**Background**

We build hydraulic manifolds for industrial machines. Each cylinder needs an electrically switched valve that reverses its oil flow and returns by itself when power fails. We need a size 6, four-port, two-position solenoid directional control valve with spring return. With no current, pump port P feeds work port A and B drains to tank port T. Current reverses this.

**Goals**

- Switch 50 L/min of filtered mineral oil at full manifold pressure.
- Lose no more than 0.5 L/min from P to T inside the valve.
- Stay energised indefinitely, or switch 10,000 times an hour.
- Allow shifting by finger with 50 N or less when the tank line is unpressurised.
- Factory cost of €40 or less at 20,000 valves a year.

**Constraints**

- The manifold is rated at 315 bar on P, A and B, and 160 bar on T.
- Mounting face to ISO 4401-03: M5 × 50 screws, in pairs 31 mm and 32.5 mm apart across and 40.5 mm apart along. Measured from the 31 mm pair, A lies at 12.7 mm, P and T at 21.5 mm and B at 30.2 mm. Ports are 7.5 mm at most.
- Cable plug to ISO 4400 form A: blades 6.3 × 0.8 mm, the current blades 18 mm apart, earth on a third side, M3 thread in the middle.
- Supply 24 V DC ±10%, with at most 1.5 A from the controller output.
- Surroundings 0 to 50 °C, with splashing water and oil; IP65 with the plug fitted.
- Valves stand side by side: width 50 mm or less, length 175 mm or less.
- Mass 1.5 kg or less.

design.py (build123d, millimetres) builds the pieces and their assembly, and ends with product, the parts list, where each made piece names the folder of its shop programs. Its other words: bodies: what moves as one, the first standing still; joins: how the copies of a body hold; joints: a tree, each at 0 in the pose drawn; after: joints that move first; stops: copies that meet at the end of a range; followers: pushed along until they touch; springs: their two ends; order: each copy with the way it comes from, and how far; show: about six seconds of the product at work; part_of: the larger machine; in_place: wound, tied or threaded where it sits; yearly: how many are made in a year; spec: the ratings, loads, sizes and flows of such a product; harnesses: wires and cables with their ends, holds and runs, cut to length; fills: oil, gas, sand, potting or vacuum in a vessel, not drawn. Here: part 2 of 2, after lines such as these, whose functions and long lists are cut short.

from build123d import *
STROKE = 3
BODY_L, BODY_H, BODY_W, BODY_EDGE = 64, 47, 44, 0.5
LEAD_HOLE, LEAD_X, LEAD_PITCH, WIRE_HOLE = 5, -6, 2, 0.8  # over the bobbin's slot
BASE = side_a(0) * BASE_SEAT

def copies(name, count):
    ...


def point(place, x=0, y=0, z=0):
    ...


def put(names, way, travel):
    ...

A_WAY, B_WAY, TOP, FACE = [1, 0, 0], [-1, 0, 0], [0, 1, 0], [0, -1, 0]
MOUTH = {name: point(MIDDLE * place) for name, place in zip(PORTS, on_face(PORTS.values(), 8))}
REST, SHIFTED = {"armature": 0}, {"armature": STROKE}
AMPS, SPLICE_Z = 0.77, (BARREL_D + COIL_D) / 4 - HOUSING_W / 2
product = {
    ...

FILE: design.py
    "order": [
        {"put": ["Body-1"]},
        put("Spool-1", B_WAY, 75),
        put("Stop washer-1", B_WAY, 15), put("Spool spring-1", B_WAY, 15), put("End seal-1", B_WAY, 15),
        put("End cover-1", B_WAY, 15), put(copies("Cover screw", 4), B_WAY, 25),
        {"group": "override", "steps": [{"put": ["Override pin-1"]}, put("Override seal-1", A_WAY, 20)]},
        {"group": "armature", "steps": [
            {"put": ["Armature-1"]}, {"put": copies("Guide ring", 2), "in_place": "opened"},  # split bands of tape
            put("Shim-1", B_WAY, 10), put("Push pin-1", B_WAY, 15)]},
        {"group": "sleeve", "steps": [{"put": ["Front tube-1"]}, put("Gap ring-1", A_WAY, 10), put("Rear tube-1", A_WAY, 10)]},
        {"group": "pole", "steps": [{"put": ["Pole-1"]}, put("Spigot seal-1", B_WAY, 10), put("Pole seal-1", A_WAY, 35)]},
        {"group": "tube", "steps": [
            {"put": ["@sleeve"]}, put("Tube plug-1", A_WAY, 10),
            put("@override", B_WAY, 100), put("Override spring-1", A_WAY, 20), put("Clip-1", FACE, 15),
            put("@armature", B_WAY, 75), put("@pole", B_WAY, 45)]},
        {"group": "coil", "steps": [{"put": ["Bobbin-1"]}, *[{"put": [name], "in_place": "wound"} for name in ("Coil-1", "Coil wrap-1")]]},
        {"group": "board", "steps": [{"put": ["Hold board-1"]}, put(copies("Contact blade", 2), TOP, 10)]},
        {"group": "socket", "steps": [{"put": ["Insert-1"]}, put("Terminal base-1", TOP, 25)]},
        {"group": "solenoid", "steps": [
            {"put": ["Housing-1"]}, put("@coil", A_WAY, 70),  # its leads are already threaded out here
            put("@tube", B_WAY, 105), put("Earth blade-1", TOP, 10), put("Lock washer-1", TOP, 25), put("Earth screw-1", TOP, 25),
            put("Gasket-1", TOP, 25), put("@board", TOP, 25), put("@socket", TOP, 25), put(copies("Base screw", 2), TOP, 25),
            put("Yoke ring-1", A_WAY, 35)]},
        put("@solenoid", A_WAY, 20), put("Rear cap-1", A_WAY, 35), put(copies("Long screw", 4), A_WAY, 105),
        put("Boot-1", A_WAY, 10),
        put("Nameplate-1", TOP, 10), put(copies("Grooved pin", 2), TOP, 10),
        put(copies("Port seal", 4), FACE, 10), put(copies("Port plug", 4), FACE, 12),
    ],
    "harnesses": [{  # from the splices in the bobbin's slot straight through grommet and board, soldered from above and clipped
        "name": "Coil leads", "after": "@board",
        "ends": {"coil": {"on": "Coil-1", "by": "lead", "at": point(BASE, LEAD_X, 0, SPLICE_Z), "out": TOP, "row": [0, 0, -1], "pitch": LEAD_PITCH},
                 "board": {"board": "Hold board-1", "ref": "J3", "out": FACE}},
        "runs": [["coil", 5.5, "board"]],
        "wires": [["VS", "board.1", "coil.1", "AWG26 PTFE red", AMPS], ["SW", "board.2", "coil.2", "AWG26 PTFE black", AMPS]]}],
    "show": [{"move": {joint: at}, "seconds": 1.5} for joint in ("armature", "override") for at in (STROKE, 0)],
    "spec": {
        "size": [171, None, BODY_W], "grams": 1480, "volts": 24, "watts": 18.5,
        "mates": [["Body-1", "NG6 valve"], ["Terminal base-1", "coil A"]],
        # the motor is the solenoid; warm and at 21.6 V it gives 33 N at the start, 47 N halfway and 78 N at the end,
        # where the holding current keeps 49 N against the spring's 31 N
        "work": [{"drive": "armature", "by": "motor", "out": "spool", "travel": STROKE, "rated": 33},
                 {"drive": "override", "by": "finger", "out": "spool", "travel": STROKE}],
        "loads": [{"in": "Body-1", "bar": 315},
                  *[{"in": f"{name}-1", "bar": 160} for name in ("End cover", "Pole", "Front tube", "Gap ring", "Rear tube", "Tube plug")]],
        "flows": [{"of": "mineral oil", "bar": bar, "in": MOUTH[a], "out": MOUTH[b], "open": opened, "shut": shut}
                  for a, b, bar, opened, shut in (("P", "A", 315, REST, SHIFTED), ("B", "T", 160, REST, SHIFTED),
                                                  ("P", "B", 315, SHIFTED, REST), ("A", "T", 160, SHIFTED, REST))],
    },
}
